I visited a firm that rents out small assembly and test stations by the season. They want a guided electric rod actuator, a push-pull axis with a tool plate on its front, for sites without compressed air. With our other customers that makes 4,000 a year.

The stroke is 200 mm. It must push with 238 N (310 N at peak), lift 15 kg upright, and reach 250 mm/s unloaded; it need not push its hardest at top speed. Tooling puts up to 20 N across the plate, which may sag 1 mm at full reach. Stations run two shifts a day, indoors, in dust: IP40. Hirers drive axes into their ends at full speed and drag stations by the cables, so a 50 N pull on the leads must do no harm.

Room when retracted: 410 mm long, 115 wide, 120 high. A fitter holds it up with one hand, so 3.2 kg at most.

Fixed interfaces:
- Tooling: four M6 on 54 x 18 mm, with a 4 H9 hole and a slot 54 mm apart.
- Station bed: four points on 54 x 70 mm, taking M5 screws from above or M6 from below.
- Guards: four M5 on a 34 mm square, on the front of the frame.
- Position switches: magnetic, round, 4 mm, along either side.
- Their driver: 24 V, 48 W at most, for a two-phase stepper at 2 A. It reads 800 encoder counts a turn over RS-422.
- Their motors: NEMA 17 face (31 mm square, 22 mm pilot, 5 mm shaft), 0.44 N m holding torque.

Their workshop must be able to change the motor with hand tools. The works cost should stay under 190 euros.

We are a machining and assembly shop. The tooling budget covers plain two-part tools without sliding cores, and the bench has no time for hand fitting.

**Design reasoning**

**What the motor can push**

I start with the upright lift. With about 0.9 kg of sliding parts, 15 kg weighs 156 N, and accelerating it at 3 m/s² brings that to 204 N. The 238 N push therefore covers the lift.

The motor is given, so the screw's lead has to suit it. At 0.27 N m, well under its 0.44 N m holding torque, a 6 mm lead and 84% efficiency give 2π × 0.27 × 0.84 / 0.006 = 238 N. A 12 mm lead would halve that, and a 3 mm lead would need 5,000 rpm for 250 mm/s; 6 mm needs 2,500. A plain sliding screw at about 50% efficiency would push only 141 N, so I take a 10 mm ball screw. For the cost it is rolled, not ground.

The screw is in compression when the rod pushes. At full reach about 207 mm of it stands free between nut and bearings. On its 8.2 mm root it would buckle at 2.6 kN even with the nut's end unsupported, against 310 N.

**Fitting motor and guides into the station**

A motor in line with the screw is the simplest drive. Plate, body and screw bearings take 345 mm, and an 18 mm motor shaft, 47 mm motor and 15 mm encoder bring that to 425 mm, over the 410 allowed. Beside the body, the motor cover would reach 68 mm from the axis, and with the guide on the other side the width would be 119.5 mm against 115. So the motor lies above the body and faces the rear, with a belt behind.

The centres are 45 mm apart, which leaves 0.5 mm between motor cover and body. Two 30-groove GT2 pulleys then suit a standard 150 mm belt: 2 × 45 + 60. At the 0.35 N m peak the belt pulls 37 N. I tension each span to 20 N, 40 N in all, so the slack side stays taut.

Two guide shafts carry the load across the plate. Under the body's feet they would raise the unit to 122.5 mm, over the 120 allowed, so they run beside the body at rod height. The bed's screws, 27 mm from the middle, must pass between body and bushings. With the shafts 80 mm apart, 0.8 mm of metal remains between screw hole and bushing seat.

At full reach the tool face is 242 mm ahead of the front bushings' middles, and the two bushings on each shaft are 51 mm apart. Each shaft takes 10 N, so its front bushing sees 10 × 293 / 51 = 57 N. A 10 mm shaft sags 10 × 242² × 293 / (3 × 205,000 × 489) = 0.57 mm. An 8 mm shaft would sag 1.4 mm and miss the limit. Ball bushings suit two-shift running better than plain ones.

**From screw to plate**

The nut screws into an aluminium piston, which pushes a chromed stainless tube of 20 mm with a 16 mm bore. A steel socket joins it to the plate. A bronze bush carries the rod, and a nitrile wiper keeps dust out. The screw's tip runs inside the rod, where an acetal ring leaves it less than 0.2 mm to swing to each side.

An acetal ring on the piston has two keys in grooves of the body's bore. The shafts hold the plate square, but with the plate off the rod would turn with the screw, and the keys prevent that. The ring is also the piston's slide bearing. A urethane damper waits 2 mm beyond each end of the stroke.

Two 6001 bearings side by side take the thrust. A 0.1 mm shim between their outer rings removes the end play. The screw pulley threads onto the steel connector behind them and clamps the inner rings at 3 N m, over eight times the peak drive torque. A 686 bearing behind the pulley supports the far side of the belt. Its outer ring floats, so it sees no thrust.

**Making 4,000 a year without hand fitting**

Body and guide block are 6063 extrusions. One die gives the body its bore, key grooves, switch grooves, feet and screw corners, and only the ends are bored. Leaving the long bore as extruded saves money and is why the key ring has 0.4 mm of play. A cast-iron guide block would weigh about 0.9 kg against 0.33, taking the unit to 3.4 kg.

Belt box and lid are A380 die castings, and motor cover, encoder cap, key ring, grommet and lead seal are moulded. All are shaped for plain two-part tools. Most round metal pieces are turned, and where possible the faces that must run true are cut in one chucking. Both pulleys come from ready-toothed bar.

Motor, ball screw, bearings, ball bushings, belt, circlips, magnets and cable plugs are bought.

**Leads that get pulled**

A magnet on the motor's second shaft faces a sensor board set to 800 counts a turn. Motor and encoder leads run under a ridge in the cover and leave over a grommet. They are tied to its tongue, and its foot is pegged into the belt box and trapped by the motor. A pull goes into the frame, not into the encoder's socket.

A 50 N pull bends the foot with up to 50 × 4.6 / (15.4 × 2.9² / 6) = 11 MPa, a lot for soft TPE, so the grommet is of hard PA6. Its foot is 0.1 mm thinner than the 3 mm motor pads, so that the motor seats on them. Only the seal that lies over the leads is of TPE, which takes a second mould. It needs no slits: 3 mm ones, for pressing the leads in from above, would leave just over 1 mm open above each lead, and a 1 mm wire would get in.

**Assembly and service**

The guide block is loaded with its bushings, pinned and bolted to the body. Screw, piston, rod and bearings are built as one cartridge, slid in from the rear and screwed home. The rod cover goes in over the socket, whose 19.3 mm collar is smaller than the rod. Belt box, motor, pulley with belt, lid, shafts and plate follow.

To change the motor, the fitter unsnaps the cover, lifts the seal off the leads, cuts the tie, opens the lid, loosens the pulley's set screw and takes out four screws. Slots let the motor drop 1.7 mm to free the belt.

**Check against the brief**

One need is missed, and it holds up the release: an upright load must stay up when the power goes off.

- Stroke: met, 200 mm with 2 mm over at each end.
- Push: 238 N met by calculation, at low speed only, since a stepper's torque falls as it turns faster. The 310 N peak is to be tested.
- Lift of 15 kg: met on force; its speed is to be tested.
- 250 mm/s unloaded: to be tested at 2,500 rpm.
- Sag under 20 N: met. Own weight adds about 0.06 mm, and play in and round the bushings up to 0.26, so about 0.9 mm in all, against 1 mm.
- Two-shift life, runs into the ends, and the 50 N lead pull: to be tested.
- IP40: to be tested. The round leads leave 4.8 × 0.17 = 0.8 mm free in the square corners under their seal, and the cover's slits are 0.9 mm at most, so a 1 mm wire stays out of both.
- Size: met without the brake, 366.5 x 103 x 106.3 mm in a room of 410 x 115 x 120; the leads' bend behind the lid makes it 382 mm long.
- Mass: met without the brake, 2.85 kg of the 3.2 allowed.
- Tooling, bed, guard and motor interfaces: met. The plate has M6 on 54 x 18 mm with a 4 H9 hole and slot 54 apart, the block its holes on 54 x 70, the body's front M5 on 34 x 34, and the belt box slots on 31 x 31 round a 25.5 mm pilot hole.
- Switches: the 4.2 mm grooves fit; sensing through the wall is to be tested. At full reach the magnet stands 34 to 39 mm behind the body's front, where the guide block covers the grooves, so a way to fix a switch there is still to be found.
- Driver: 800 counts met, on RS-422 pairs. The motor's 24 V × 2 A already make the 48 W allowed, and the encoder adds 5 V × 0.2 A = 1 W, but the 2 A are chopped phase current, not the supply's, so the draw with encoder and brake is to be tested; if it passes 48 W, the motor's current limit must come down, and the push with it. Whether the driver can release a brake, and drop it at a stop, must be asked of the firm.
- Motor change with hand tools: met if the spare comes with its encoder and leads fitted, since the magnet's hub is bonded on. The motor needs a second shaft and a tapped rear face for this; the firm must say whether theirs have both.
- Two-part tools, no hand fitting: met.
- Cost: not costed; parts and bench time must be added up against the 190 euros before release. The extrusions, the body's as-extruded bore, the rolled screw and the slide-free tools serve it.

There is no brake, so an upright load sinks when the power goes off and must be set down or propped first. A power cut or a stop allows neither, so the screw needs a spring-applied brake that grips whenever the motor's current is cut; whether one fits the 28 mm and 0.35 kg left has to be worked out.

I accept some other weak spots. The block's bolts and the plate's screws clamp only about 3 mm, so they come with thread lock and are renewed once undone. The bed's M6 threads share holes with the M5 screws and have 55% of full depth, so I make them 12 mm long. Beside its screw heads the belt box wall is down to 1.1 mm. Under its cover the motor has only about 0.3 mm to spare above and below, so tensioning the belt may shift it no further than that; the belt's length tolerance must be checked against it.

design.py (build123d, millimetres) builds the pieces and their assembly, and ends with product, the parts list, where each made piece names the folder of its shop programs. Its other words: bodies: what moves as one, the first standing still; joins: how the copies of a body hold; joints: a tree, each at 0 in the pose drawn; flexible: thin and springy; stops: copies that meet at the end of a range; couples: gears, screws, belts and cables; cables: drawn only; order: each copy with the way it comes from, and how far; show: about six seconds of the product at work; stands: false if it is held, hung or bolted down; mounted: what a wall, door or bench holds; carries: the load of its use; yearly: how many are made in a year; spec: the ratings, loads, sizes and flows of such a product; drives: what moves each axis; tools: tool points with their payload; unit: two parts of one bought reducer or screw. Part 1 of 2:

FILE: design.py
"""Guided electric rod actuator: size 25, 200 mm stroke, 6 mm lead, ball bushing guide, covered stepper motor.

The rod lies along x, with x = 0 at the body's front face. Each piece is built with its own z along the stroke,
toward the rear, and its own y up. Names that end in _X are places along the stroke.
"""
import math

from build123d import *


# ---- Main sizes
STROKE, OVERTRAVEL, LEAD = 200, 2, 6
AXIS_Z = 30.8
BELT_CENTRES = 45
MOTOR_Z = AXIS_Z + BELT_CENTRES
EDGE = 0.4  # lead-in on turned pieces
THREAD_LEAD_IN, FINE_PITCH, RELIEF_W, RELIEF_UNDER = 0.7, 1, 2, 1.5
TAP_DRILL = {2: 1.6, 3: 2.5, 5: 4.2, 6: 5, 8: 6.8}
CLEARANCE = {2: 2.4, 3: 3.4, 5: 5.5, 6: 6.6, 8: 9}
PITCH = {2: 0.4, 2.5: 0.45, 3: 0.5, 5: 0.8, 6: 1, 8: 1.25}
DRILL_POINT = 140
PIN_D, PIN_L, PIN_PRESS_D, PIN_SLIP_D = 4, 8, 3.98, 4.02
K5 = 0.005  # a bearing seat, over its nominal size
PILOT_PLAY = 0.03  # off a shaft that is centred in a reamed hole
SET_SCREW, SET_SCREW_L = 3, 3

# ---- Body
BODY_L, BODY_W, TUBE_D, TUBE_FLATS = 314.5, 44, 43.5, 43
CORNER_PITCH, LOBE_R, NECK_R = 34, 4.5, 1.2
FOOT_DROP, FOOT_W, FOOT_PITCH = 24, 9, 29
SWITCH_D, SWITCH_MOUTH, SWITCH_AT, SWITCH_LIP = 4.2, 2.8, (19.6, -11.5), 3.2
BORE_D, KEYWAY_W, KEYWAY_R = 32, 6, 17.2
SEAT_D, FRONT_SEAT_L, REAR_SEAT_L = 37, 27, 5
FRONT_RING_X, FRONT_RING_GROOVE = 2.8, (39, 1.6)  # DIN 472, bore 37
HOLDER_THREAD, HOLDER_PITCH, REAR_THREAD_L, REAR_BORE_L = 36, 1.5, 16.5, 19  # M36 x 1.5
FRONT_TAP, REAR_TAP, FOOT_TAP = (8, 10.5), (12, 14.5), (8, 9.3)  # M5: thread and drill depths
FOOT_BOLT_X, FOOT_PIN_X, FOOT_PIN_SLOT, FOOT_PIN_DEPTH = (17.5, 67), 42, 5, 5

# ---- Guide block, shafts and plate
BLOCK_L, BLOCK_W, BLOCK_TOP, BLOCK_GAP = 84.5, 85, 9.5, 44.6
GUIDE_PITCH, GUIDE_BOSS_R, GUIDE_BLEND_R = 80, 11.5, 7
VOID_FROM, VOID_TO, VOID_FLOOR, VOID_ROOF_R, VOID_CORNER_R = 31.2, 37.7, 3.7, 12.2, 1.5
BASE_RELIEF = (42, 0.5)
MOUNT_PITCH, MOUNT_X, MOUNT_D = 54, (7.5, 77.5), 5.4  # right through, for M5 screws from above
MOUNT_TAP = 12  # M6 from below in the same holes: 55% of the thread's depth, made up for by two diameters of length
FOOT_CBORE = (10, 3.6)
SHAFT_HOLE_D, EXTRUDED_HOLE_D, BLOCK_WALL = 11, 9.5, 2
BUSHING_D, BUSHING_L, BUSHING_BORE = 19, 29, 10.03
SPACER_L, SPACER_D, SPACER_BORE = 22, 18.8, 16
GUIDE_RING_GROOVE = (20, 1.1)  # DIN 472, bore 19
GUIDE_RING_X = BLOCK_WALL + 2 * BUSHING_L + SPACER_L
PLATE_W, PLATE_H, PLATE_T, PLATE_GAP = 95, 30, 11, 14.5
PLATE_X = -PLATE_GAP - PLATE_T
TOOL_PITCH, LOCATOR_D, LOCATOR_SLOT, LOCATOR_DEPTH = (54, 18), 4.03, 5, 5  # hole and slot are 4 H9 once anodised
CENTRE_CBORE, SHAFT_CBORE, SHAFT_RECESS = (14.5, 8.2), (11, 6.2), (10.05, 1.5)
SHAFT_D, SHAFT_REACH, SHAFT_TAP = 9.99, 333, (15, 18)  # 10 g6
SHAFT_X = -PLATE_GAP - SHAFT_RECESS[1]
SHAFT_L = PLATE_X + SHAFT_REACH - SHAFT_X

# ---- Rod cover, seal and dampers
COVER_X = FRONT_RING_X + FRONT_RING_GROOVE[1]
ROD_COVER_D, ROD_COVER_L = 36.94, FRONT_SEAT_L - COVER_X
SEAL_LIP, SEAL_POCKET_D, SEAL_D, SEAL_L, SEAL_TIP_D = (22.6, 1.5), 25, 25.4, 7, 19.2
BUSH_SEAT_D, BUSH_D, BUSH_BORE, BUSH_L, BUSH_Z = 26, 26.04, 20, 13.5, 7.1
DAMPER_FLANGE, DAMPER_D, DAMPER_BORE, DAMPER_L = (34.2, 1.5), 31, 22, 4.5
FRONT_DAMPER_X = FRONT_SEAT_L - DAMPER_FLANGE[1]
HOLDER_X = BODY_L - REAR_BORE_L + DAMPER_FLANGE[1]

# ---- Rod, socket and piston
ROD_D = 19.92  # as ground: the chrome adds 0.02, and the bush closes by 0.02 when it is pressed in
ROD_BORE, ROD_THREAD, ROD_TAP, SPIGOT_L = 16, 17, 11, 9  # M17 x 1
SOCKET_L, SOCKET_NOSE, SOCKET_FLATS, SOCKET_TAP = 11.5, (19, 7.5), (17, 6.5), (13, 16)
SOCKET_D = 19.3  # its collar stays under the rod, so the rod bush passes it even where the thread lies off centre in the tube
ROD_X = SOCKET_L - PLATE_GAP
PISTON_X = FRONT_DAMPER_X + DAMPER_L + STROKE + OVERTRAVEL
PISTON_L = HOLDER_X - DAMPER_L - OVERTRAVEL - PISTON_X
ROD_L = PISTON_X - ROD_X
PISTON_D, PISTON_BORE, PISTON_STEP, PISTON_FLATS = 30.4, 11.5, (28, 12), 26.4  # the rotation stopper stands 0.45 proud of it under load
MAGNET_D, MAGNET_GROOVE, MAGNET_AT = 30, (26, 5), 2
PROFILE_PLAY = 0.4  # the bore and its grooves stay as extruded, within 0.3
KEY_RING_D, KEY_W = BORE_D - PROFILE_PLAY, KEYWAY_W - PROFILE_PLAY
KEY_RING_L, KEY_R, BEAD = 10.3, 16.9, (27.3, 1.5)
BEAD_GROOVE = (27.2, 2)
KEY_RING_X = PISTON_X + PISTON_L - PISTON_STEP[1]

# ---- Ball screw and its bearings
SCREW_D, JOURNAL_BORE, BALL_D, BALL_CIRCLE = 10, 8, 2.1, 10.3
JOURNAL_D, JOURNAL_L, STUD, STUD_L, TIP_KEY = JOURNAL_BORE - PILOT_PLAY, 8, 6, 8, (4, 5)  # a pilot and an M6 stud at the rear, a hexagon socket at the tip
NUT_D, NUT_L, NUT_THREAD, NUT_NOSE_L, NUT_SPANNER = 23, 26, 18, 10, (2.5, 18, 3)  # M18 x 1
NUT_SEAT_D, NUT_SEAT_L, NUT_TAP, NUT_SET_AT = 23.05, 27, (12, 14), 20
PISTON_REAR_X = PISTON_X + PISTON_L
NUT_X = PISTON_REAR_X - NUT_SEAT_L - NUT_NOSE_L  # its shoulder is screwed against the seat's floor
TIP_X, TIP_L, TIP_D, TIP_GROOVE = 11, 8, 14.6, (12.95, 5.2)
WEAR_RING_D, WEAR_RING_BORE, WEAR_RING_L, WEAR_RING_GAP = 15.7, 13, 5, 1.2
MAIN_BEARING, END_BEARING = (12, 28, 8, 17.1), (6, 13, 5, 8.2)  # 6001 and 686: bore, outside, width, inner ring
STOPPER_THREAD, STOPPER_L, STOPPER_BORE, RING_CLEAR_D = 30, 6.4, 19, 24.5  # M30 x 1
SHIM = (20, 28, 0.1)  # DIN 988; between the outer rings, it takes the end play out of the pair
BEARING_X = HOLDER_X + STOPPER_L
INNER_RING_X = BEARING_X + SHIM[2] / 2
HOLDER_L, HOLDER_PILOT_D, HOLDER_NOSE, HOLDER_RELIEF, HOLDER_TAP = 24, 36.96, (34, 3.5), (33.7, 2.5), 5
HOLDER_SHOULDER = BODY_L - REAR_SEAT_L - HOLDER_X
HOLDER_SPANNER, STOPPER_SPANNER = (2.5, 32.4, 3), (3, 24, 3)  # pin holes: diameter, pitch, depth
COLLAR_D, COLLAR_L = 15.5, 7
CONNECTOR_X = INNER_RING_X - COLLAR_L
JOURNAL_SEAT_L, CONNECTOR_TAP = 9.5, (17.5, 19.5)
CONNECTOR_THREAD, CONNECTOR_PILOT_L, CONNECTOR_KEY, KEY_HOLE = 8, 5.8, (3, 3.5), (3.05, 4.5)  # M8 x 1; a hexagon socket in its end

# ---- Belt stage
TEETH, BELT_PITCH, BELT_W, BELT_BACK, BELT_TOOTH = 30, 2, 6, 0.65, 1.1  # GT2
PULLEY_D, GROOVE_R, GROOVE_DEPTH, TOOTH_TIP_R = 18.6, 0.6, 0.76, 0.15  # GT2 pulley stock, 30 grooves
BELT_X = 325.7
BELT_MID_X = BELT_X + BELT_W / 2
SCREW_PULLEY_X = INNER_RING_X + 2 * MAIN_BEARING[2]
SCREW_PULLEY_L, SCREW_PULLEY_HUB, SCREW_PULLEY_PILOT, SCREW_SET_Z, PULLEY_SPANNER = 12.8, (16.5, 5.7), (10, 6), 3.6, (2.5, 12.5, 2.5)
MOTOR_PULLEY_W, FLANGE_D, FLANGE_T, FLANGE_SEAT_D, RIM_HEAD, RIM_BORE = 6.8, 22, 1, 15.5, (16.5, 0.4), 13.5
MOTOR_PULLEY_HUB, MOTOR_PULLEY_BORE, MOTOR_PULLEY_CORE, MOTOR_PULLEY_VENT = (13.5, 9.5), 5.02, 4.85, 3
MOTOR_SET_Z, MOTOR_SET_L = 6.9, 4
FLANGE_BORE = FLANGE_SEAT_D + 0.1
END_BEARING_X, END_SEAT_EDGE = 333.3, 0.3

# ---- Belt box and lid
BOX_W, BOX_UNDER, BOX_OVER, BOX_R = 46, 23, 68, 4
BOSS_L, BOSS_UNDER, BOX_T, BOX_WALL, BOX_FLOOR = 7.5, 22, 12, 1.8, 2.5
BOX_H, BOX_MID = BOX_UNDER + BOX_OVER, (BOX_OVER - BOX_UNDER) / 2
RIM_Z, FLOOR_Z = BOSS_L + BOX_T, BOSS_L + BOX_FLOOR
DRAFT_OUT, DRAFT_IN, CAST_R, ROOT_R = 1.5, 3, 0.6, 0.5
BOX_SEAT_L, BOX_OPENING_D = 8.3, 30
HEAD_RELIEF_D, HEAD_RELIEF_DRAFT = 9.2, 2  # cast into the wall round the head of each box screw, which bears on the flat floor
PAD_T, PAD_W, PAD_CORNER, PILOT_HOLE_D, PILOT_RING_D, MOTOR_SLOT = 3, 42, 12.5, 25.5, 30, 6.4
LUG_SPAN, LUG_W, LUG_T, CATCH_GROOVE = 43.7, 14, 3, (0.7, 1.8)
PEG_D, PEG_PITCH, PEG_UP = 3, 9, 18.3  # for the grommet
ARM_W, ARM_RING_D, ARM_FROM, ARM_TO, ARM_ROOT = 11, 17, 18.5, 24, (13.5, 21)  # the belt passes over the ring
LID_T, LID_WALL, LID_FLOOR, LID_LIP, LID_EDGE_R = 7, 3.1, 2, (1.15, 1.5), 1
LID_SCREW_PITCH, LID_BOSS_D, LID_TAP, NOTCH_W, NOTCH_Z = 40, 6, (7, 8), 8, 3.8
LID_FIELD, LID_DISC_D = (26, 42, 0.6), 20
BOX_FACE_X, LID_X = BODY_L + BOSS_L, BODY_L + RIM_Z

# ---- Motor and encoder
MOTOR_W, MOTOR_L, MOTOR_PITCH, MOTOR_PILOT, MOTOR_SHAFT = 42, 47, 31, (22, 2), (5, 18)  # NEMA 17
MOTOR_BELLS, SECOND_SHAFT_L, SHAFT_FLAT, MOTOR_REAR_TAP = (9, 12), 5.5, 2, 6
MOTOR_X = BOX_FACE_X - PAD_T
MOTOR_END_X = MOTOR_X - MOTOR_L
SHAFT_END_Z = MOTOR_X + MOTOR_SHAFT[1] - BELT_MID_X  # the floor of the pulley's bore, which stops it in line with the belt
ENCODER_SCREWS = [(11, 7.5), (-11, -7.5)]
BOARD_W, BOARD_UNDER, BOARD_OVER, BOARD_T, BOARD_R, BOARD_HOLE_D = 30, 15, 11, 1.2, 2, 3.7
STANDOFF_L, STANDOFF_FLATS, STANDOFF_STUD, STANDOFF_RELIEF, STANDOFF_TAP = 10, 5, (2.5, 5), (1.8, 1.3), (6, 7.5)  # M2.5 outside, M2 inside
STANDOFF_PILOT = (BOARD_HOLE_D - 0.1, BOARD_T + 0.7)  # through the board and into the cap
BOARD_X = MOTOR_END_X - STANDOFF_L - BOARD_T
CAP_W, CAP_WALL, CAP_R, CAP_BOSS, CAP_CBORE, CAP_RECESS, CAP_NOTCH = 36, 1.2, 3, (6.6, 3.7), (4.4, 1.8), (3.8, 0.9), (7, 12)
CAP_GAP = 0.4  # its rim stays clear of the motor, so that the screws clamp the board
CAP_X, CAP_L = MOTOR_END_X - CAP_GAP, STANDOFF_L + BOARD_T + CAP_BOSS[1] - CAP_GAP  # 1.7 clear of the motor cover
HUB_D, HUB_L, HUB_BORE, HUB_RECESS, SENSOR_MAGNET = 8, 6.5, 5.03, (6.05, 1.8), (6, 2.5)
HUB_X = MOTOR_END_X - SECOND_SHAFT_L - HUB_RECESS[1]  # the magnet stops on the shaft's end, 0.8 from the sensor
HEADER, HEADER_UP, HOUSING, HOUSING_IN, HOUSING_LIFT = (10.75, 4.05, 4.25), 9, (8.75, 5.3, 2.8), 3.3, 0.75  # JST GH, 6 ways
LATCH_W, LATCH_H, LATCH_AT = 3, 0.4, (0.8, 1.8)

# ---- Leads and plug
LEAD_D, LEAD_PITCH, LEAD_Z = 4.8, 6.8, 101.4
LEAD_BEND_R, OUTLET_L = 15.5, 10
TIE_W, TIE_T, TIE_HEAD, TIE_BITE = 2.5, 0.9, (3, 4, 4), 0.1
PLUG_W, PLUG_H, PLUG_L, PLUG_BOOT_L, PLUG_X, PLUG_Y = 22, 16, 24, 22, 140, 40  # at the end of 300 mm of lead

# ---- Motor cover and grommet
HOOD_L, HOOD_WALL, HOOD_FACE, HOOD_R, HOOD_DRAFT = 68.5, 1.2, 1.5, 2.7, 0.5
RIDGE_H, RIDGE_W, RIDGE_R, RIDGE_LEAN, RIDGE_SETBACK, RIDGE_TAIL, RIDGE_TAIL_GAP = 7.5, 23, 2, 15, 4, 40, 0.6
RIDGE_BLEND_R = 0.6
SLIT_PITCH, SLIT_W, SLIT_L = 19.5, 0.8, 11.5
BARB_H, BARB_L, BARB_W, BARB_LEAD_IN, BARB_RAMP = 0.3, 1.7, 12, 30, 62  # low enough to strip off the core; on with about 6 N, off with 13 to 45 N
DIMPLE, LABEL, LABEL_UP = (6, 0.8), (14, 5.7, 0.2), 9.8
GROMMET_L, GROMMET_W, GROMMET_UP = 11, 19.4, 21.3
GROMMET_FOOT, TONGUE, TONGUE_UP = (15.4, 5.6, PAD_T - 0.1), (11, 1, 6), 22.2  # the foot is thinner than the pads, so that the motor seats on them
SADDLE_UP, NIB, NIB_PITCH, LEAD_NOTCH = LEAD_Z - MOTOR_Z - LEAD_D / 2, (3.6, 1.4, 2), 15.4, LEAD_D - 0.1

# ---- Ratings, in N and kg
THRUST, PEAK_THRUST, LIFTED_KG, SIDE_LOAD = 238, 310, 15, 20


def tan(degrees):
    return math.tan(math.radians(degrees))


# ---- Contours of the turned pieces, as (diameter, z) from front to rear
def stepped(*steps, inside=False):
    """A contour from steps (diameter, z where it ends[, chamfer]), with a lead-in on each outer corner."""
    points, start, way = [], 0, 1 if inside else -1
    for i, (d, end, *given) in enumerate(steps):
        edge = given[0] if given else EDGE
        for k, z, along in ((i - 1, start, 1), (i + 1, end, -1)):
            drop = way * (steps[k][0] - d) / 2 if 0 <= k < len(steps) else math.inf
            c = 0 if drop <= 0 or not edge else edge if drop > edge + 0.25 else drop
            points += [(d + 2 * way * c, z), (d, z + along * c)][::along] if c else [(d, z)]
        start = end
    return [p for k, p in enumerate(points) if k == 0 or math.dist(p, points[k - 1]) > 1e-6]


SHAFT_OUT = stepped((SHAFT_D, SHAFT_L, 0.5))
SPACER_OUT, SPACER_IN = stepped((SPACER_D, SPACER_L, 0.3)), stepped((SPACER_BORE, SPACER_L, 0), inside=True)
ROD_OUT = stepped((ROD_D, ROD_L))
ROD_IN = stepped((ROD_THREAD, ROD_TAP, 0), (ROD_BORE, ROD_L - ROD_TAP, 0), (ROD_THREAD, ROD_L, 0), inside=True)
SOCKET_OUT = stepped(SOCKET_NOSE, (SOCKET_D, SOCKET_L, 0.3), (ROD_THREAD, SOCKET_L + SPIGOT_L, THREAD_LEAD_IN))
PISTON_END = SPIGOT_L + PISTON_L
PISTON_OUT = stepped((ROD_THREAD, SPIGOT_L, THREAD_LEAD_IN), (PISTON_D, PISTON_END - PISTON_STEP[1]), (PISTON_STEP[0], PISTON_END))
NUT_FLOOR = PISTON_END - NUT_SEAT_L
PISTON_IN = stepped((PISTON_BORE, NUT_FLOOR - NUT_TAP[1], 0), (NUT_THREAD - FINE_PITCH, NUT_FLOOR - NUT_TAP[0], 0), (NUT_THREAD, NUT_FLOOR, 0.2),
                    (NUT_SEAT_D, PISTON_END), inside=True)
BEAD_GROOVE_Z = PISTON_END - PISTON_STEP[1] + KEY_RING_L + 0.1 - BEAD_GROOVE[1]
TIP_OUT, TIP_IN = stepped((TIP_D, TIP_L)), stepped((JOURNAL_BORE, TIP_L, 0.3), inside=True)
TIP_GROOVE_Z = (TIP_L - TIP_GROOVE[1]) / 2
CONNECTOR_SEAT_END = COLLAR_L + 2 * MAIN_BEARING[2] - 0.5
CONNECTOR_PILOT_END, CONNECTOR_SHOULDER = CONNECTOR_SEAT_END + CONNECTOR_PILOT_L, END_BEARING_X - CONNECTOR_X
CONNECTOR_L = CONNECTOR_SHOULDER + END_BEARING[2]
CONNECTOR_OUT = stepped((COLLAR_D, COLLAR_L, 0.3), (MAIN_BEARING[0] + K5, CONNECTOR_SEAT_END), (SCREW_PULLEY_PILOT[0] - PILOT_PLAY, CONNECTOR_PILOT_END, 0.3),
                        (CONNECTOR_THREAD, CONNECTOR_SHOULDER), (END_BEARING[0] + K5, CONNECTOR_L))
HOLDER_OUT = stepped(HOLDER_NOSE, (HOLDER_THREAD, HOLDER_SHOULDER, 1), (HOLDER_PILOT_D, HOLDER_L, 0.1))
HOLDER_FLOOR = STOPPER_L + 2 * MAIN_BEARING[2] + SHIM[2]
HOLDER_IN = stepped((STOPPER_THREAD, HOLDER_TAP + RELIEF_W, 0), (MAIN_BEARING[1], HOLDER_FLOOR), (RING_CLEAR_D, HOLDER_L, 0), inside=True)
STOPPER_OUT = stepped((STOPPER_THREAD, STOPPER_L - 2, THREAD_LEAD_IN), (MAIN_BEARING[1] - 0.4, STOPPER_L, 0.2))
STOPPER_IN = stepped((STOPPER_BORE, STOPPER_L - 1, 0), (RING_CLEAR_D, STOPPER_L, 0), inside=True)
ROD_COVER_OUT = stepped((ROD_COVER_D, ROD_COVER_L, 0.3))
ROD_COVER_IN = stepped((*SEAL_LIP, 0), (SEAL_POCKET_D, BUSH_Z, 0.2), (BUSH_SEAT_D, ROD_COVER_L - DAMPER_FLANGE[1]), (DAMPER_FLANGE[0] + 0.2, ROD_COVER_L, 0), inside=True)
BUSH_OUT, BUSH_IN = stepped((BUSH_D, BUSH_L, 0.3)), stepped((BUSH_BORE, BUSH_L, 0.5), inside=True)
SCREW_PULLEY_OUT = stepped((*SCREW_PULLEY_HUB, 0.3), (PULLEY_D, SCREW_PULLEY_L, 0.2))
SCREW_PULLEY_IN = stepped((*SCREW_PULLEY_PILOT, 0.3), (CONNECTOR_THREAD, SCREW_PULLEY_L, 0), inside=True)
HUB_OUT, HUB_IN = stepped((HUB_D, HUB_L, 0.2)), stepped((*HUB_RECESS, 0), (HUB_BORE, HUB_L, 0.3), inside=True)
STANDOFF_FOOT, STANDOFF_CORNERS = STANDOFF_PILOT[1] + STANDOFF_L, STANDOFF_FLATS / math.cos(math.radians(30))
STANDOFF_END = STANDOFF_FOOT + STANDOFF_STUD[1]
STANDOFF_OUT = stepped((*STANDOFF_PILOT, 0.3), (STANDOFF_CORNERS + 0.1, STANDOFF_FOOT), (STANDOFF_STUD[0], STANDOFF_END, 0.3))


# ---- Helpers
def half_section(outside, inside=None):
    """Half of a round piece in the XZ plane, between two contours."""
    inside = inside or [(0, outside[0][1]), (0, outside[-1][1])]
    return Face(Wire.make_polygon([(d / 2, 0, z) for d, z in outside + inside[::-1]]))


def band(d0, d1, z, width):
    """The section of a groove or a plain ring."""
    return half_section([(d1, z), (d1, z + width)], [(d0, z), (d0, z + width)])


def drilled(d, depth, thread=None, thread_depth=0):
    """A blind hole from z = 0 along +z with the drill's point, and its thread at the major diameter."""
    mouth = [(thread, 0), (thread, thread_depth), (d, thread_depth)] if thread else [(d, 0)]
    points = [(0, 0), *mouth, (d, depth), (0, depth + d / 2 / tan(DRILL_POINT / 2))]
    return Solid.revolve(Face(Wire.make_polygon([(w / 2, 0, z) for w, z in points])), 360, Axis.Z)


def tapped(m, depths):
    return drilled(TAP_DRILL[m], depths[1], m, depths[0])


def set_screw_hole(z):
    """A thread from the axis up through the wall of a round piece."""
    return Solid.make_cylinder(SET_SCREW / 2, BORE_D / 2, Plane((0, 0, z), z_dir=(0, 1, 0)))


def near(shapes, *spots):
    """The vertex nearest to each spot, and to its mirror image across the middle."""
    return [shapes.sort_by_distance((side * x, y, 0))[0] for x, y in spots for side in (-1, 1)]


BASE = (Align.CENTER, Align.CENTER, Align.MIN)
TOP = (Align.CENTER, Align.CENTER, Align.MAX)
UPWARD, DOWNWARD, BACKWARD = (-90, 0, 0), (90, 0, 0), (180, 0, 0)
CORNERS = [(i * CORNER_PITCH / 2, k * CORNER_PITCH / 2) for i, k in ((1, 1), (-1, 1), (-1, -1), (1, -1))]
GUIDES = [(side * GUIDE_PITCH / 2, 0) for side in (-1, 1)]
FOOT_BOLTS = [(side * FOOT_PITCH / 2, z) for side in (-1, 1) for z in FOOT_BOLT_X]
FOOT_PINS = [(side * FOOT_PITCH / 2, FOOT_PIN_X) for side in (-1, 1)]
MOUNTS = [(side * MOUNT_PITCH / 2, z) for side in (-1, 1) for z in MOUNT_X]
MOTOR_HOLES = [(i * MOTOR_PITCH / 2, k * MOTOR_PITCH / 2) for i, k in ((1, 1), (-1, 1), (-1, -1), (1, -1))]
PEGS = [(side * PEG_PITCH / 2, PEG_UP) for side in (-1, 1)]
LID_SCREWS = [(side * LID_SCREW_PITCH / 2, y) for side in (-1, 1) for y in (0, BELT_CENTRES)]


# ---- Body and guide
def body_section():
    """The body's extruded section."""
    half, corner, foot = BODY_W / 2, CORNER_PITCH / 2, FOOT_PITCH / 2
    lip = SWITCH_AT[1] + SWITCH_LIP
    with BuildSketch() as section:
        Circle(TUBE_D / 2)
        Rectangle(TUBE_FLATS, TUBE_FLATS, mode=Mode.INTERSECT)
        with Locations(CORNERS[:2]):
            Circle(LOBE_R)
        with BuildSketch() as leg:
            Polygon((foot - FOOT_W / 2 - 1, -corner), (foot - FOOT_W / 2 + 0.5, -FOOT_DROP), (foot + FOOT_W / 2, -FOOT_DROP),
                    (foot + FOOT_W / 2 + 0.6, -corner - LOBE_R), (half, -corner - 2), (half, lip), (corner, lip + 1.5), align=None)
            mirror(about=Plane.YZ)
        fillet(near(section.vertices(), (12.6, 17.7), (17.7, 12.6)), NECK_R)
        fillet(near(section.vertices(), (half, -corner - 2)), 4)
        fillet(near(section.vertices(), (half, lip), (foot + FOOT_W / 2, -FOOT_DROP), (foot - FOOT_W / 2, -FOOT_DROP)), 0.6)
        with Locations([(side * SWITCH_AT[0], SWITCH_AT[1]) for side in (-1, 1)]):
            Circle(SWITCH_D / 2, mode=Mode.SUBTRACT)
        with Locations([(side * half, SWITCH_AT[1]) for side in (-1, 1)]):
            Rectangle(SWITCH_D, SWITCH_MOUTH, mode=Mode.SUBTRACT)
        Circle(BORE_D / 2, mode=Mode.SUBTRACT)
        with BuildSketch(mode=Mode.SUBTRACT):
            Circle(KEYWAY_R)
            Rectangle(KEYWAY_W, TUBE_D, mode=Mode.INTERSECT)
    return section.sketch


def make_body():
    rear = [(HOLDER_THREAD - HOLDER_PITCH, BODY_L - REAR_BORE_L), (HOLDER_THREAD - HOLDER_PITCH, BODY_L - REAR_THREAD_L), (HOLDER_THREAD, BODY_L - REAR_THREAD_L),
            (HOLDER_THREAD, BODY_L - REAR_SEAT_L), (SEAT_D, BODY_L - REAR_SEAT_L), (SEAT_D, BODY_L - EDGE), (SEAT_D + 2 * EDGE, BODY_L)]
    section = body_section()
    with BuildPart() as body:
        extrude(section, BODY_L)
        revolve(half_section([(SEAT_D + 2 * EDGE, 0), (SEAT_D, EDGE), (SEAT_D, FRONT_SEAT_L)]), mode=Mode.SUBTRACT)
        revolve(band(BORE_D, FRONT_RING_GROOVE[0], FRONT_RING_X, FRONT_RING_GROOVE[1]), mode=Mode.SUBTRACT)
        revolve(half_section(rear), mode=Mode.SUBTRACT)
        with Locations(CORNERS):
            add(tapped(5, FRONT_TAP), mode=Mode.SUBTRACT)
        with Locations([(x, y, BODY_L) for x, y in CORNERS]):
            add(tapped(5, REAR_TAP), BACKWARD, mode=Mode.SUBTRACT)
        with Locations([(x, -FOOT_DROP, z) for x, z in FOOT_BOLTS]):
            add(tapped(5, FOOT_TAP), UPWARD, mode=Mode.SUBTRACT)
        with Locations((-FOOT_PITCH / 2, -FOOT_DROP, FOOT_PIN_X)):
            add(drilled(PIN_SLIP_D, FOOT_PIN_DEPTH), UPWARD, mode=Mode.SUBTRACT)
        with BuildSketch(Plane.XZ.offset(FOOT_DROP)):  # the second pin stands in a slot, which takes up any error of pitch
            with Locations((FOOT_PITCH / 2, FOOT_PIN_X)):
                SlotOverall(FOOT_PIN_SLOT, PIN_SLIP_D)
        extrude(amount=-FOOT_PIN_DEPTH, mode=Mode.SUBTRACT)
    return body.part


def block_section():
    """The guide block's extruded U-section."""
    with BuildSketch() as section:
        with Locations((0, -AXIS_Z)):
            Rectangle(BLOCK_W, AXIS_Z + BLOCK_TOP, align=(Align.CENTER, Align.MIN))
        with Locations(GUIDES):
            Circle(GUIDE_BOSS_R)
        fillet(near(section.vertices(), (BLOCK_W / 2, -GUIDE_BOSS_R)), GUIDE_BLEND_R)
        with Locations((0, -FOOT_DROP)):
            Rectangle(BLOCK_GAP, BLOCK_W, align=(Align.CENTER, Align.MIN), mode=Mode.SUBTRACT)
        fillet(near(section.vertices(), (BLOCK_GAP / 2, -FOOT_DROP)), 2)
        with Locations((0, -AXIS_Z)):
            Trapezoid(*BASE_RELIEF, 45, align=(Align.CENTER, Align.MIN), mode=Mode.SUBTRACT)
        fillet(near(section.vertices(), (BLOCK_W / 2, -AXIS_Z), (BLOCK_GAP / 2, BLOCK_TOP)), 0.4)
        with BuildSketch(mode=Mode.SUBTRACT) as voids:
            with Locations([(side * (VOID_FROM + VOID_TO) / 2, VOID_FLOOR - AXIS_Z) for side in (-1, 1)]):
                Rectangle(VOID_TO - VOID_FROM, AXIS_Z - VOID_FLOOR, align=(Align.CENTER, Align.MIN))
            with Locations(GUIDES):
                Circle(VOID_ROOF_R, mode=Mode.SUBTRACT)
            fillet(near(voids.vertices(), (VOID_TO, -VOID_ROOF_R)), 2 * VOID_CORNER_R)
            fillet(near(voids.vertices(), (VOID_FROM, -AXIS_Z), (VOID_TO, -AXIS_Z), (VOID_FROM, 0)), VOID_CORNER_R)
        with Locations(GUIDES):
            Circle(EXTRUDED_HOLE_D / 2, mode=Mode.SUBTRACT)
    return section.sketch


def make_guide_block():
    section = block_section()
    with BuildPart() as seat:
        revolve(half_section([(SHAFT_HOLE_D, 0), (SHAFT_HOLE_D, BLOCK_WALL), (BUSHING_D, BLOCK_WALL), (BUSHING_D, BLOCK_L - 0.3), (BUSHING_D + 0.6, BLOCK_L)]))
        revolve(band(SHAFT_HOLE_D, GUIDE_RING_GROOVE[0], GUIDE_RING_X, GUIDE_RING_GROOVE[1]))
    with BuildPart() as block:
        extrude(section, BLOCK_L)
        with Locations(GUIDES):
            add(seat.part, mode=Mode.SUBTRACT)
        with Locations([Location((x, -AXIS_Z, z), DOWNWARD) for x, z in MOUNTS]):
            CounterBoreHole(MOUNT_D / 2, 6 / 2, MOUNT_TAP)
        with Locations([Location((x, -AXIS_Z, z), DOWNWARD) for x, z in FOOT_BOLTS]):
            CounterBoreHole(CLEARANCE[5] / 2, FOOT_CBORE[0] / 2, FOOT_CBORE[1])
        with Locations([Location((x, -AXIS_Z, z), DOWNWARD) for x, z in FOOT_PINS]):
            Hole(PIN_PRESS_D / 2)
    return block.part


def make_plate():
    with BuildPart() as plate:
        Box(PLATE_W, PLATE_H, PLATE_T, align=BASE)
        with Locations(Rotation(BACKWARD)):
            CounterBoreHole(CLEARANCE[8] / 2, CENTRE_CBORE[0] / 2, CENTRE_CBORE[1])
            with Locations(GUIDES):
                CounterBoreHole(CLEARANCE[6] / 2, SHAFT_CBORE[0] / 2, SHAFT_CBORE[1])
            with GridLocations(*TOOL_PITCH, 2, 2):
                Hole(6 / 2)
        with BuildSketch():
            with Locations((-TOOL_PITCH[0] / 2, 0)):
                Circle(LOCATOR_D / 2)
            with Locations((TOOL_PITCH[0] / 2, 0)):
                SlotOverall(LOCATOR_SLOT, LOCATOR_D)
        extrude(amount=LOCATOR_DEPTH, mode=Mode.SUBTRACT)
        with Locations([(x, y, PLATE_T) for x, y in GUIDES]):
            Cylinder(SHAFT_RECESS[0] / 2, SHAFT_RECESS[1], align=TOP, mode=Mode.SUBTRACT)
    return plate.part


def make_guide_shaft():
    with BuildPart() as shaft:
        revolve(half_section(SHAFT_OUT))
        add(tapped(6, SHAFT_TAP), mode=Mode.SUBTRACT)
    return shaft.part


def make_bushing_spacer():
    with BuildPart() as spacer:
        revolve(half_section(SPACER_OUT, SPACER_IN))
    return spacer.part


# ---- Rod, piston and rod cover
def make_rod():
    with BuildPart() as rod:
        revolve(half_section(ROD_OUT, ROD_IN))
    return rod.part


def make_socket():
    with BuildPart() as socket:
        revolve(half_section(SOCKET_OUT))
        revolve(band(ROD_THREAD - RELIEF_UNDER, ROD_D, SOCKET_L, RELIEF_W), mode=Mode.SUBTRACT)
        add(tapped(8, SOCKET_TAP), mode=Mode.SUBTRACT)
        with BuildSketch():
            Circle(ROD_D)
            RegularPolygon(SOCKET_FLATS[0] / 2, 6, major_radius=False, rotation=30, mode=Mode.SUBTRACT)
        extrude(amount=SOCKET_FLATS[1], mode=Mode.SUBTRACT)
    return socket.part


def make_piston():
    with BuildPart() as piston:
        revolve(half_section(PISTON_OUT, PISTON_IN))
        revolve(band(ROD_THREAD - RELIEF_UNDER, PISTON_D, SPIGOT_L - RELIEF_W, RELIEF_W), mode=Mode.SUBTRACT)
        revolve(band(MAGNET_GROOVE[0], BORE_D, SPIGOT_L + MAGNET_AT, MAGNET_GROOVE[1]), mode=Mode.SUBTRACT)
        revolve(band(BEAD_GROOVE[0], BORE_D, BEAD_GROOVE_Z, BEAD_GROOVE[1]), mode=Mode.SUBTRACT)
        with BuildSketch(Plane.XY.offset(PISTON_END)):
            Circle(BORE_D / 2)
            Rectangle(PISTON_FLATS, 2 * BORE_D, mode=Mode.SUBTRACT)
        extrude(amount=-PISTON_STEP[1], mode=Mode.SUBTRACT)
        add(set_screw_hole(PISTON_END - NUT_SET_AT), mode=Mode.SUBTRACT)
    return piston.part


def make_rotation_stopper():
    """Slides in the body's bore, with a key in each groove; flats key it to the piston, and a bead holds it on."""
    seat = PISTON_STEP[0] + 0.25
    with BuildPart() as ring:
        with BuildSketch() as outline:
            Circle(KEY_R)
            Rectangle(KEY_W, TUBE_D, mode=Mode.INTERSECT)
            Circle(KEY_RING_D / 2)
            fillet(outline.vertices().filter_by(lambda v: KEY_W / 4 < abs(v.X) < KEY_W), 0.3)
        extrude(amount=KEY_RING_L, taper=0.7)
        with BuildPart(mode=Mode.SUBTRACT):
            revolve(half_section([(seat, 0), (seat - 0.2, KEY_RING_L - BEAD[1]), (BEAD[0], KEY_RING_L - 0.5), (BEAD[0], KEY_RING_L)]))
            with BuildSketch():
                Rectangle(PISTON_FLATS + 0.25, TUBE_D)
            extrude(amount=KEY_RING_L, taper=0.6, mode=Mode.INTERSECT)
    return ring.part


def make_rod_cover():
    with BuildPart() as cover:
        revolve(half_section(ROD_COVER_OUT, ROD_COVER_IN))
    return cover.part


def make_rod_bush():
    with BuildPart() as bush:
        revolve(half_section(BUSH_OUT, BUSH_IN))
    return bush.part


def make_rod_seal():
    """A wiper whose lip presses on the rod; the room behind the lip holds grease."""
    outside = [(SEAL_TIP_D + 1.8, 0), (SEAL_LIP[0] - 0.1, SEAL_LIP[1]), (SEAL_D, SEAL_LIP[1]), (SEAL_D, SEAL_L)]
    inside = [(SEAL_TIP_D, 0), (SEAL_TIP_D, 0.6), (ROD_D + 1.2, 3), (ROD_D + 1.6, SEAL_L)]
    with BuildPart() as seal:
        revolve(half_section(outside, inside))
    return seal.part


def make_damper():
    flange, thick = DAMPER_FLANGE
    with BuildPart() as damper:
        revolve(half_section([(flange, 0), (flange, thick), (DAMPER_D, thick), (DAMPER_D - 0.4, DAMPER_L)], [(DAMPER_BORE, 0), (DAMPER_BORE + 0.4, DAMPER_L)]))
    return damper.part


# ---- Screw supports
def make_wear_ring_holder():
    with BuildPart() as holder:
        revolve(half_section(TIP_OUT, TIP_IN))
        revolve(band(TIP_GROOVE[0], ROD_BORE, TIP_GROOVE_Z, TIP_GROOVE[1]), mode=Mode.SUBTRACT)
    return holder.part


def make_wear_ring():
    with BuildPart() as ring:
        revolve(half_section(stepped((WEAR_RING_D, WEAR_RING_L, 0.3)), stepped((WEAR_RING_BORE, WEAR_RING_L, 0.3), inside=True)))
        Box(WEAR_RING_GAP, WEAR_RING_D, WEAR_RING_L, align=(Align.CENTER, Align.MIN, Align.MIN), mode=Mode.SUBTRACT)
    return ring.part


def make_connector():
    """Screwed onto the ball screw's stud and centred on its pilot. A key in its end holds it while it and the pulley are tightened."""
    with BuildPart() as connector:
        revolve(half_section(CONNECTOR_OUT))
        revolve(band(CONNECTOR_THREAD - RELIEF_UNDER, COLLAR_D, CONNECTOR_PILOT_END, RELIEF_UNDER), mode=Mode.SUBTRACT)
        revolve(half_section([(JOURNAL_BORE + EDGE, 0), (JOURNAL_BORE, EDGE / 2), (JOURNAL_BORE, JOURNAL_SEAT_L)]), mode=Mode.SUBTRACT)
        add([tapped(STUD, CONNECTOR_TAP), set_screw_hole(COLLAR_L / 2)], mode=Mode.SUBTRACT)
        with Locations((0, 0, CONNECTOR_L)):
            add(drilled(*KEY_HOLE), BACKWARD, mode=Mode.SUBTRACT)
        with BuildSketch(Plane.XY.offset(CONNECTOR_L)):
            RegularPolygon(KEY_HOLE[0] / 2 + 0.01, 6, major_radius=False)
        extrude(amount=-CONNECTOR_KEY[1], mode=Mode.SUBTRACT)
    return connector.part


def make_bearing_holder():
    d, pitch, depth = HOLDER_SPANNER
    with BuildPart() as holder:
        revolve(half_section(HOLDER_OUT, HOLDER_IN))
        revolve(band(HOLDER_RELIEF[0], SEAT_D, HOLDER_SHOULDER - HOLDER_RELIEF[1], HOLDER_RELIEF[1]), mode=Mode.SUBTRACT)
        revolve(band(RING_CLEAR_D, STOPPER_THREAD + EDGE, HOLDER_TAP, RELIEF_W), mode=Mode.SUBTRACT)
        with Locations((0, 0, HOLDER_L)), GridLocations(pitch, 0, 2, 1):
            add(drilled(d, depth), BACKWARD, mode=Mode.SUBTRACT)
    return holder.part


def make_bearing_stopper():
    d, pitch, depth = STOPPER_SPANNER
    with BuildPart() as stopper:
        revolve(half_section(STOPPER_OUT, STOPPER_IN))
        with GridLocations(pitch, 0, 2, 1):
            add(drilled(d, depth), mode=Mode.SUBTRACT)
    return stopper.part


# ---- Belt stage
def pulley_section():
    """The toothed bar that both pulleys are turned from."""
    with BuildSketch() as section:
        Circle(PULLEY_D / 2)
        with PolarLocations(PULLEY_D / 2 - GROOVE_DEPTH + GROOVE_R, TEETH):
            Circle(GROOVE_R, mode=Mode.SUBTRACT)
        fillet(section.vertices().filter_by(lambda v: math.isclose(math.hypot(v.X, v.Y), PULLEY_D / 2, abs_tol=0.001)), TOOTH_TIP_R)
    return section.sketch


def make_screw_pulley():
    """Screwed onto the connector with a pin spanner, it clamps the bearings' inner rings. Its set screw lies in the hub, beside the belt."""
    section, (d, pitch, depth) = pulley_section(), PULLEY_SPANNER
    with BuildPart() as pulley:
        extrude(section, SCREW_PULLEY_L)
        revolve(half_section(SCREW_PULLEY_OUT, SCREW_PULLEY_IN), mode=Mode.INTERSECT)
        add(set_screw_hole(SCREW_SET_Z), mode=Mode.SUBTRACT)
        with Locations((0, 0, SCREW_PULLEY_L)), GridLocations(pitch, 0, 2, 1):
            add(drilled(d, depth), BACKWARD, mode=Mode.SUBTRACT)
    return pulley.part


def motor_pulley_contours(rolled=True):
    """Outside and inside, with z = 0 in the middle of the teeth. Before its rims are rolled over the flanges, they stand straight and longer."""
    side, (head, thick), (hub, end) = MOTOR_PULLEY_W / 2, RIM_HEAD, MOTOR_PULLEY_HUB
    seat = side + FLANGE_T
    if rolled:
        rim = [(FLANGE_SEAT_D, seat), (head, seat), (head, seat + thick)]
    else:
        rim = [(FLANGE_SEAT_D, seat + thick * (head**2 - RIM_BORE**2) / (FLANGE_SEAT_D**2 - RIM_BORE**2))]
    half, crest, reamed = [(PULLEY_D, side), (FLANGE_SEAT_D, side), *rim], rim[-1][1], SHAFT_END_Z - 0.5
    outside = [*[(d, -z) for d, z in half[::-1]], *half, (hub, crest), (hub, end - EDGE), (hub - 2 * EDGE, end)]
    inside = [(RIM_BORE, -crest), (RIM_BORE, -seat), (MOTOR_PULLEY_BORE + 2 * EDGE, -seat), (MOTOR_PULLEY_BORE, EDGE - seat), (MOTOR_PULLEY_BORE, reamed),
              (MOTOR_PULLEY_CORE, reamed), (MOTOR_PULLEY_CORE, SHAFT_END_Z), (MOTOR_PULLEY_VENT, SHAFT_END_Z), (MOTOR_PULLEY_VENT, end)]
    return outside, inside


def make_motor_pulley(rolled=True):
    """It stops on the end of the motor's shaft. Its set screw lies behind the belt, where a key reaches it over the rim of the box."""
    section = pulley_section()
    with BuildPart() as pulley:
        extrude(section, MOTOR_PULLEY_HUB[1], both=True)
        revolve(half_section(*motor_pulley_contours(rolled)), mode=Mode.INTERSECT)
        add(set_screw_hole(MOTOR_SET_Z), mode=Mode.SUBTRACT)
    return pulley.part


def make_pulley_flange():
    with BuildPart() as flange:
        Cylinder(FLANGE_D / 2, FLANGE_T, align=BASE)
        Hole(FLANGE_BORE / 2)
    return flange.part


def box_outline(z, inset=0):
    """The outline that belt box and lid share at their seam."""
    with BuildSketch(Plane.XY.offset(z)) as outline:
        with Locations((0, BOX_MID)):
            RectangleRounded(BOX_W - 2 * inset, BOX_H - 2 * inset, max(BOX_R - inset, 1.5))
    return outline.sketch


def belt_room(z, depth, inset, boss_d):
    """The room for the belt in either casting, between the bosses of the lid screws."""
    outline = box_outline(0, inset)
    with BuildPart() as room:
        with BuildSketch(Plane.XY.offset(z)) as plan:
            add(outline)
            with Locations([(x + math.copysign(0.7, x), y) for x, y in LID_SCREWS]):
                Circle(boss_d / 2 + 0.7, mode=Mode.SUBTRACT)
            fillet(near(plan.vertices(), *[(BOX_W / 2, y + side * boss_d / 2) for y in (0, BELT_CENTRES) for side in (-1, 1)]), 1.6)
        extrude(amount=depth, taper=DRAFT_IN)
        fillet(room.edges().group_by(Axis.Z)[-1 if depth > 0 else 0], CAST_R)
    return room.part


def box_room():
    hollow, deep = belt_room(RIM_Z, FLOOR_Z - RIM_Z, BOX_WALL, LID_BOSS_D), RIM_Z - FLOOR_Z
    with BuildPart() as room:
        add(hollow)
        with Locations([(x, y, FLOOR_Z) for x, y in CORNERS]):
            Cone(HEAD_RELIEF_D / 2, HEAD_RELIEF_D / 2 + deep * tan(HEAD_RELIEF_DRAFT), deep, align=BASE)
    return room.part


def lid_room():
    return belt_room(0, LID_T - LID_FLOOR, LID_WALL, NOTCH_W + 2 * BOX_WALL)


def arm_prism():
    """The arm of the end bearing as seen along the screw, with its draft."""
    with BuildPart() as prism:
        with BuildSketch(Plane.XY.offset(ARM_TO)):
            Circle(ARM_RING_D / 2)
            Rectangle(ARM_W, ARM_ROOT[1] + 1, align=(Align.CENTER, Align.MIN))
        extrude(amount=BOX_SEAT_L - ARM_TO, taper=-DRAFT_IN)
    return prism.part


ARM_UNDERSIDE = [(ARM_ROOT[0], BOX_SEAT_L), (ARM_ROOT[0] - 0.5, ARM_FROM - 2.5), (ARM_ROOT[0] - 3, ARM_FROM), (-ARM_RING_D, ARM_FROM)]


def belt_box_casting(stock=0.0):
    """The belt box before its holes are cut, with stock on the faces and bores that are machined."""
    outline, room, prism = box_outline(RIM_Z), box_room(), arm_prism()
    with BuildPart() as arm:
        with BuildSketch(Plane.YZ) as side:
            Polygon(*ARM_UNDERSIDE[::-1], (ARM_ROOT[1], BOX_SEAT_L), (ARM_ROOT[1] - 0.5, ARM_FROM - 1), (ARM_ROOT[0], ARM_TO), (-ARM_RING_D, ARM_TO), align=None)
            fillet(side.vertices().filter_by(lambda v: v.X >= ARM_ROOT[0] and v.Y > FLOOR_Z), 5)
        extrude(amount=ARM_RING_D, both=True)
        add(prism, mode=Mode.INTERSECT)
    with BuildPart() as box:
        extrude(outline, -BOX_T, taper=DRAFT_OUT)
        with BuildSketch(Plane.XY.offset(BOSS_L)):  # boss toward the body
            with Locations((0, (TUBE_FLATS / 2 - BOSS_UNDER) / 2)):
                RectangleRounded(BODY_W, TUBE_FLATS / 2 + BOSS_UNDER, LOBE_R)
        extrude(amount=-BOSS_L - stock, taper=DRAFT_OUT)
        with BuildSketch(Plane.XY.offset(BOSS_L - 2)):  # run-outs of the switch grooves
            with Locations([(side * BODY_W / 2, SWITCH_AT[1]) for side in (-1, 1)]):
                SlotCenterToCenter(BODY_W - 2 * SWITCH_AT[0] - 1, SWITCH_D - 0.6)
        extrude(amount=-BOSS_L, taper=-DRAFT_IN, mode=Mode.SUBTRACT)
        with BuildSketch(Plane.XY.offset(BOSS_L)) as pads:  # motor pads, pilot ring, and lugs for the cover's barbs
            with Locations((0, BELT_CENTRES)):
                Circle(PILOT_RING_D / 2)
                with GridLocations(PAD_W - PAD_CORNER, PAD_W - PAD_CORNER, 2, 2):
                    RectangleRounded(PAD_CORNER, PAD_CORNER, 2)
                with GridLocations(LUG_SPAN - LUG_T, 0, 2, 1):
                    RectangleRounded(LUG_T, LUG_W, 0.8)
            on_ring = pads.vertices().filter_by(lambda v: math.isclose(math.hypot(v.X, v.Y - BELT_CENTRES), PILOT_RING_D / 2, abs_tol=0.01))
            fillet(on_ring.filter_by(lambda v: abs(v.Y - BELT_CENTRES) > 1), 1)
        extrude(amount=-PAD_T - stock, taper=DRAFT_OUT)
        front = box.faces().filter_by(Plane.XY).filter_by_position(Axis.Z, BOSS_L - 0.1, BOSS_L + 0.1)[0]
        fillet([edge for wire in front.inner_wires() for edge in wire.edges()], ROOT_R)
        add(room, mode=Mode.SUBTRACT)
        seat = SEAT_D - 2 * stock
        revolve(half_section([(seat, -1), (seat - stock * 1.6, BOX_SEAT_L), (BOX_OPENING_D, BOX_SEAT_L), (BOX_OPENING_D - 0.3, FLOOR_Z + 1)]), mode=Mode.SUBTRACT)
        with Locations((0, BELT_CENTRES, FLOOR_Z)):
            Cone(PILOT_HOLE_D / 2 + 0.4, PILOT_HOLE_D / 2, BOSS_L, align=TOP, mode=Mode.SUBTRACT)
        with Locations([(x, y, FLOOR_Z) for x, y in CORNERS]):
            Cone(CLEARANCE[5] / 2 - 0.2, CLEARANCE[5] / 2 - 0.8, FLOOR_Z + 1, align=TOP, mode=Mode.SUBTRACT)
        add(arm.part)
    return box.part


def make_belt_box():
    casting = belt_box_casting()
    with BuildPart() as box:
        add(casting)
        revolve(half_section([(SEAT_D + 2 * EDGE, 0), (SEAT_D, EDGE)]), mode=Mode.SUBTRACT)
        seat = END_BEARING[1]  # the outer ring floats in it: the two main bearings alone take the thrust
        revolve(half_section([(seat, ARM_FROM), (seat, ARM_TO - END_SEAT_EDGE), (seat + 2 * END_SEAT_EDGE, ARM_TO)]), mode=Mode.SUBTRACT)
        with Locations([(x, y, RIM_Z) for x, y in CORNERS]):
            Hole(CLEARANCE[5] / 2)
        with Locations([(x, y, RIM_Z) for x, y in LID_SCREWS]):
            add(tapped(3, LID_TAP), BACKWARD, mode=Mode.SUBTRACT)
        with BuildSketch():  # the slots let the motor shift to tension the belt
            with Locations([(x, y + BELT_CENTRES) for x, y in MOTOR_HOLES]):
                SlotOverall(MOTOR_SLOT, CLEARANCE[3], rotation=90)
            with Locations([(x, y + BELT_CENTRES) for x, y in PEGS]):
                Circle(PEG_D / 2)
        extrude(amount=FLOOR_Z, mode=Mode.SUBTRACT)
        with Locations([(side * LUG_SPAN / 2, BELT_CENTRES, BOSS_L) for side in (-1, 1)]):
            Box(2 * CATCH_GROOVE[0], LUG_W + 1, CATCH_GROOVE[1], align=TOP, mode=Mode.SUBTRACT)
    return box.part

def make_lid():
    outline, hollow = box_outline(0), lid_room()
    lip_out, lip_in = box_outline(0, LID_WALL - LID_LIP[0]), box_outline(0, LID_WALL)
    with BuildPart() as lid:
        extrude(outline, LID_T, taper=DRAFT_OUT)
        fillet(lid.edges().group_by(Axis.Z)[-1], LID_EDGE_R)
        with BuildSketch():  # a lip at each end pilots it in the belt box
            add(lip_out)
            add(lip_in, mode=Mode.SUBTRACT)
            with Locations((0, BOX_MID)):
                Rectangle(BOX_W, BOX_H - 24, mode=Mode.SUBTRACT)
        extrude(amount=-LID_LIP[1], taper=DRAFT_IN)
        add(hollow, mode=Mode.SUBTRACT)
        with BuildSketch(Plane.XY.offset(NOTCH_Z)):
            with Locations([(math.copysign(BOX_W / 2, x), y) for x, y in LID_SCREWS]):
                SlotCenterToCenter(BOX_W - LID_SCREW_PITCH, NOTCH_W)
        extrude(amount=LID_T, taper=-DRAFT_IN, mode=Mode.SUBTRACT)
        with Locations(LID_SCREWS):
            Cone(CLEARANCE[3] / 2, CLEARANCE[3] / 2 + 0.2, NOTCH_Z, align=BASE, mode=Mode.SUBTRACT)
        with BuildSketch(Plane.XY.offset(LID_T)):
            with Locations((0, BELT_CENTRES - 2)):
                RectangleRounded(*LID_FIELD[:2], 3)
            with Locations((0, BELT_CENTRES)):
                Circle(LID_DISC_D / 2, mode=Mode.SUBTRACT)
        extrude(amount=-LID_FIELD[2], taper=10, mode=Mode.SUBTRACT)
    return lid.part


# ---- Encoder
def make_encoder_hub():
    with BuildPart() as hub:
        revolve(half_section(HUB_OUT, HUB_IN))
    return hub.part


def make_board_spacer():
    """Screwed into the motor; its pilot centres the board and the cap."""
    with BuildPart() as spacer:
        with BuildSketch():
            RegularPolygon(STANDOFF_FLATS / 2, 6, major_radius=False)
        extrude(amount=STANDOFF_END)
        revolve(half_section(STANDOFF_OUT), mode=Mode.INTERSECT)
        revolve(band(STANDOFF_RELIEF[0], STANDOFF_FLATS, STANDOFF_FOOT, STANDOFF_RELIEF[1]), mode=Mode.SUBTRACT)
        add(tapped(2, STANDOFF_TAP), mode=Mode.SUBTRACT)
    return spacer.part


def make_encoder_board():
    with BuildPart() as board:
        with BuildSketch():
            with Locations((0, (BOARD_OVER - BOARD_UNDER) / 2)):
                RectangleRounded(BOARD_W, BOARD_OVER + BOARD_UNDER, BOARD_R)
            with Locations(ENCODER_SCREWS):
                Circle(BOARD_HOLE_D / 2, mode=Mode.SUBTRACT)
        extrude(amount=BOARD_T)
    return board.part


def cap_room():
    with BuildPart() as room:
        with BuildSketch():
            RectangleRounded(CAP_W - 2 * CAP_WALL, CAP_W - 2 * CAP_WALL, CAP_R - CAP_WALL)
        extrude(amount=CAP_WALL - CAP_L, taper=1)
        with Locations([(x, y, CAP_GAP - STANDOFF_L - BOARD_T) for x, y in ENCODER_SCREWS]):
            Cone(CAP_BOSS[0] / 2 + 0.1, CAP_BOSS[0] / 2, CAP_BOSS[1], align=TOP, mode=Mode.SUBTRACT)
            Cone(CAP_RECESS[0] / 2, CAP_RECESS[0] / 2 + 0.2, CAP_RECESS[1], align=TOP)
        fillet(room.edges().group_by(Axis.Z)[0], 0.4)
    return room.part


def cap_notch():
    """The way out for the encoder lead."""
    with BuildPart() as notch:
        with BuildSketch():
            with Locations((-LEAD_PITCH / 2, CAP_W / 2)):
                Rectangle(CAP_NOTCH[0], 4 * CAP_WALL)
        extrude(amount=-CAP_NOTCH[1], taper=DRAFT_IN)
    return notch.part


def make_encoder_cap():
    room, notch = cap_room(), cap_notch()
    with BuildPart() as cap:
        with BuildSketch():
            RectangleRounded(CAP_W, CAP_W, CAP_R)
        extrude(amount=-CAP_L, taper=1)
        fillet(cap.edges().group_by(Axis.Z)[0], 1)
        add([room, notch], mode=Mode.SUBTRACT)
        with Locations([Location((x, y, -CAP_L), BACKWARD) for x, y in ENCODER_SCREWS]):
            CounterBoreHole(CLEARANCE[2] / 2, CAP_CBORE[0] / 2, CAP_CBORE[1])
    return cap.part


# ---- Motor cover: z = 0 at its rim, the origin on the motor's axis
def ridge_body(inset, tail=True):
    """The ridge over the leads, or with an inset the tunnel inside it."""
    top, foot = BOX_W / 2 + RIDGE_H - inset, BOX_W / 2 - 3
    half = lambda y: RIDGE_W / 2 - inset / math.cos(math.radians(RIDGE_LEAN)) - (y - BOX_W / 2) * tan(RIDGE_LEAN)
    nose = lambda y: RIDGE_SETBACK - HOOD_L + inset + (y - BOX_W / 2) * tan(RIDGE_LEAN)
    with BuildPart() as ridge:
        with BuildSketch():
            Polygon((-half(foot), foot), (half(foot), foot), (half(top), top), (-half(top), top), align=None)
        extrude(amount=-HOOD_L, taper=HOOD_DRAFT)
        split(bisect_by=Plane((0, top, nose(top)), z_dir=(0, -tan(RIDGE_LEAN), 1)), keep=Keep.TOP)
        if tail:
            split(bisect_by=tail_plane(), keep=Keep.BOTTOM)
        fillet([e for e in ridge.edges() if e.center().Y > BOX_W / 2 and e.center().Z < -0.1], RIDGE_R - inset)
    return ridge.part


def tail_plane():
    """The ridge's sloping rear end, where the leads come out."""
    return Plane((0, BOX_W / 2, -RIDGE_TAIL_GAP), x_dir=(1, 0, 0), z_dir=(0, tan(RIDGE_TAIL), 1))


def hood_body(inset):
    with BuildPart() as hood:
        with BuildSketch():
            Rectangle(BOX_W - 2 * inset, BOX_W - 2 * inset)
        extrude(amount=(HOOD_FACE if inset else 0) - HOOD_L, taper=HOOD_DRAFT)
        fillet(hood.edges().filter_by(lambda e: e.center().Z < -1), HOOD_R - inset)
    return hood.part


def hood_room():
    hollow, tunnel = hood_body(HOOD_WALL), ridge_body(HOOD_WALL, tail=False)
    with BuildPart() as room:
        add([hollow, tunnel])
        with Locations((0, 0, DIMPLE[1] + 1.1 - HOOD_L)):  # the wall behind the gate dimple
            Cone(DIMPLE[0] / 2 + 2, DIMPLE[0] / 2 + 1, 1, align=TOP, mode=Mode.SUBTRACT)
    return room.part


def hood_slits():
    with BuildPart() as slits:
        with BuildSketch():
            with GridLocations(BOX_W - HOOD_WALL, SLIT_PITCH, 2, 2):
                Rectangle(3 * HOOD_WALL, SLIT_W + 0.1)
        extrude(amount=-SLIT_L, taper=HOOD_DRAFT)
    return slits.part


def make_motor_cover():
    shell, ridge, room, slits = hood_body(0), ridge_body(0), hood_room(), hood_slits()
    wall = BOX_W / 2 - HOOD_WALL
    with BuildPart() as cover:
        add([shell, ridge])
        top = cover.faces().filter_by(lambda f: f.normal_at().Y > 0.99).sort_by(Axis.Y)[0]
        fillet(top.edges().filter_by(lambda e: abs(e.center().X) < RIDGE_W / 2 + 1 and RIDGE_SETBACK / 2 + 1 - HOOD_L < e.center().Z < -0.1), RIDGE_BLEND_R)
        add([room, slits], mode=Mode.SUBTRACT)
        with BuildSketch(Plane.XZ):  # a barb on each snap tab: a lead-in toward the rim, and a steeper ramp that holds
            Polygon((wall + 0.3, 0), (wall, 0), (wall - BARB_H, -BARB_H / tan(BARB_LEAD_IN)), (wall - BARB_H, BARB_H / tan(BARB_RAMP) - BARB_L),
                    (wall, -BARB_L), (wall + 0.3, -BARB_L), align=None)
            mirror(about=Plane.YZ)
        extrude(amount=BARB_W / 2, both=True)
        with Locations((0, 0, -HOOD_L)):
            Cylinder(DIMPLE[0] / 2, DIMPLE[1], align=BASE, mode=Mode.SUBTRACT)
            with Locations((0, LABEL_UP)):
                Box(*LABEL, align=BASE, mode=Mode.SUBTRACT)
    return cover.part


def make_grommet():
    """Anchors the leads: they lie on it and are tied to its tongue, and the motor traps its pegged foot against the belt box."""
    with BuildPart() as grommet:
        with Locations((0, GROMMET_UP)):
            Box(GROMMET_W, SADDLE_UP - GROMMET_UP, GROMMET_L, align=(Align.CENTER, Align.MIN, Align.MAX))
        with Locations((0, SADDLE_UP, -GROMMET_L / 2)), GridLocations(NIB_PITCH, 0, 2, 1):  # nibs that keep the lead seal in place
            Box(*NIB, align=(Align.CENTER, Align.MIN, Align.CENTER))
        split(bisect_by=tail_plane(), keep=Keep.BOTTOM)
        with Locations((0, GROMMET_UP)):
            Box(*GROMMET_FOOT, align=(Align.CENTER, Align.MAX, Align.MAX))
        with Locations(PEGS):
            Cone(PEG_D / 2 - 0.05, PEG_D / 2 - 0.2, BOX_FLOOR, align=BASE)
        with Locations((0, TONGUE_UP, -GROMMET_L)):
            Box(*TONGUE, align=(Align.CENTER, Align.MIN, Align.MAX))
    return grommet.part
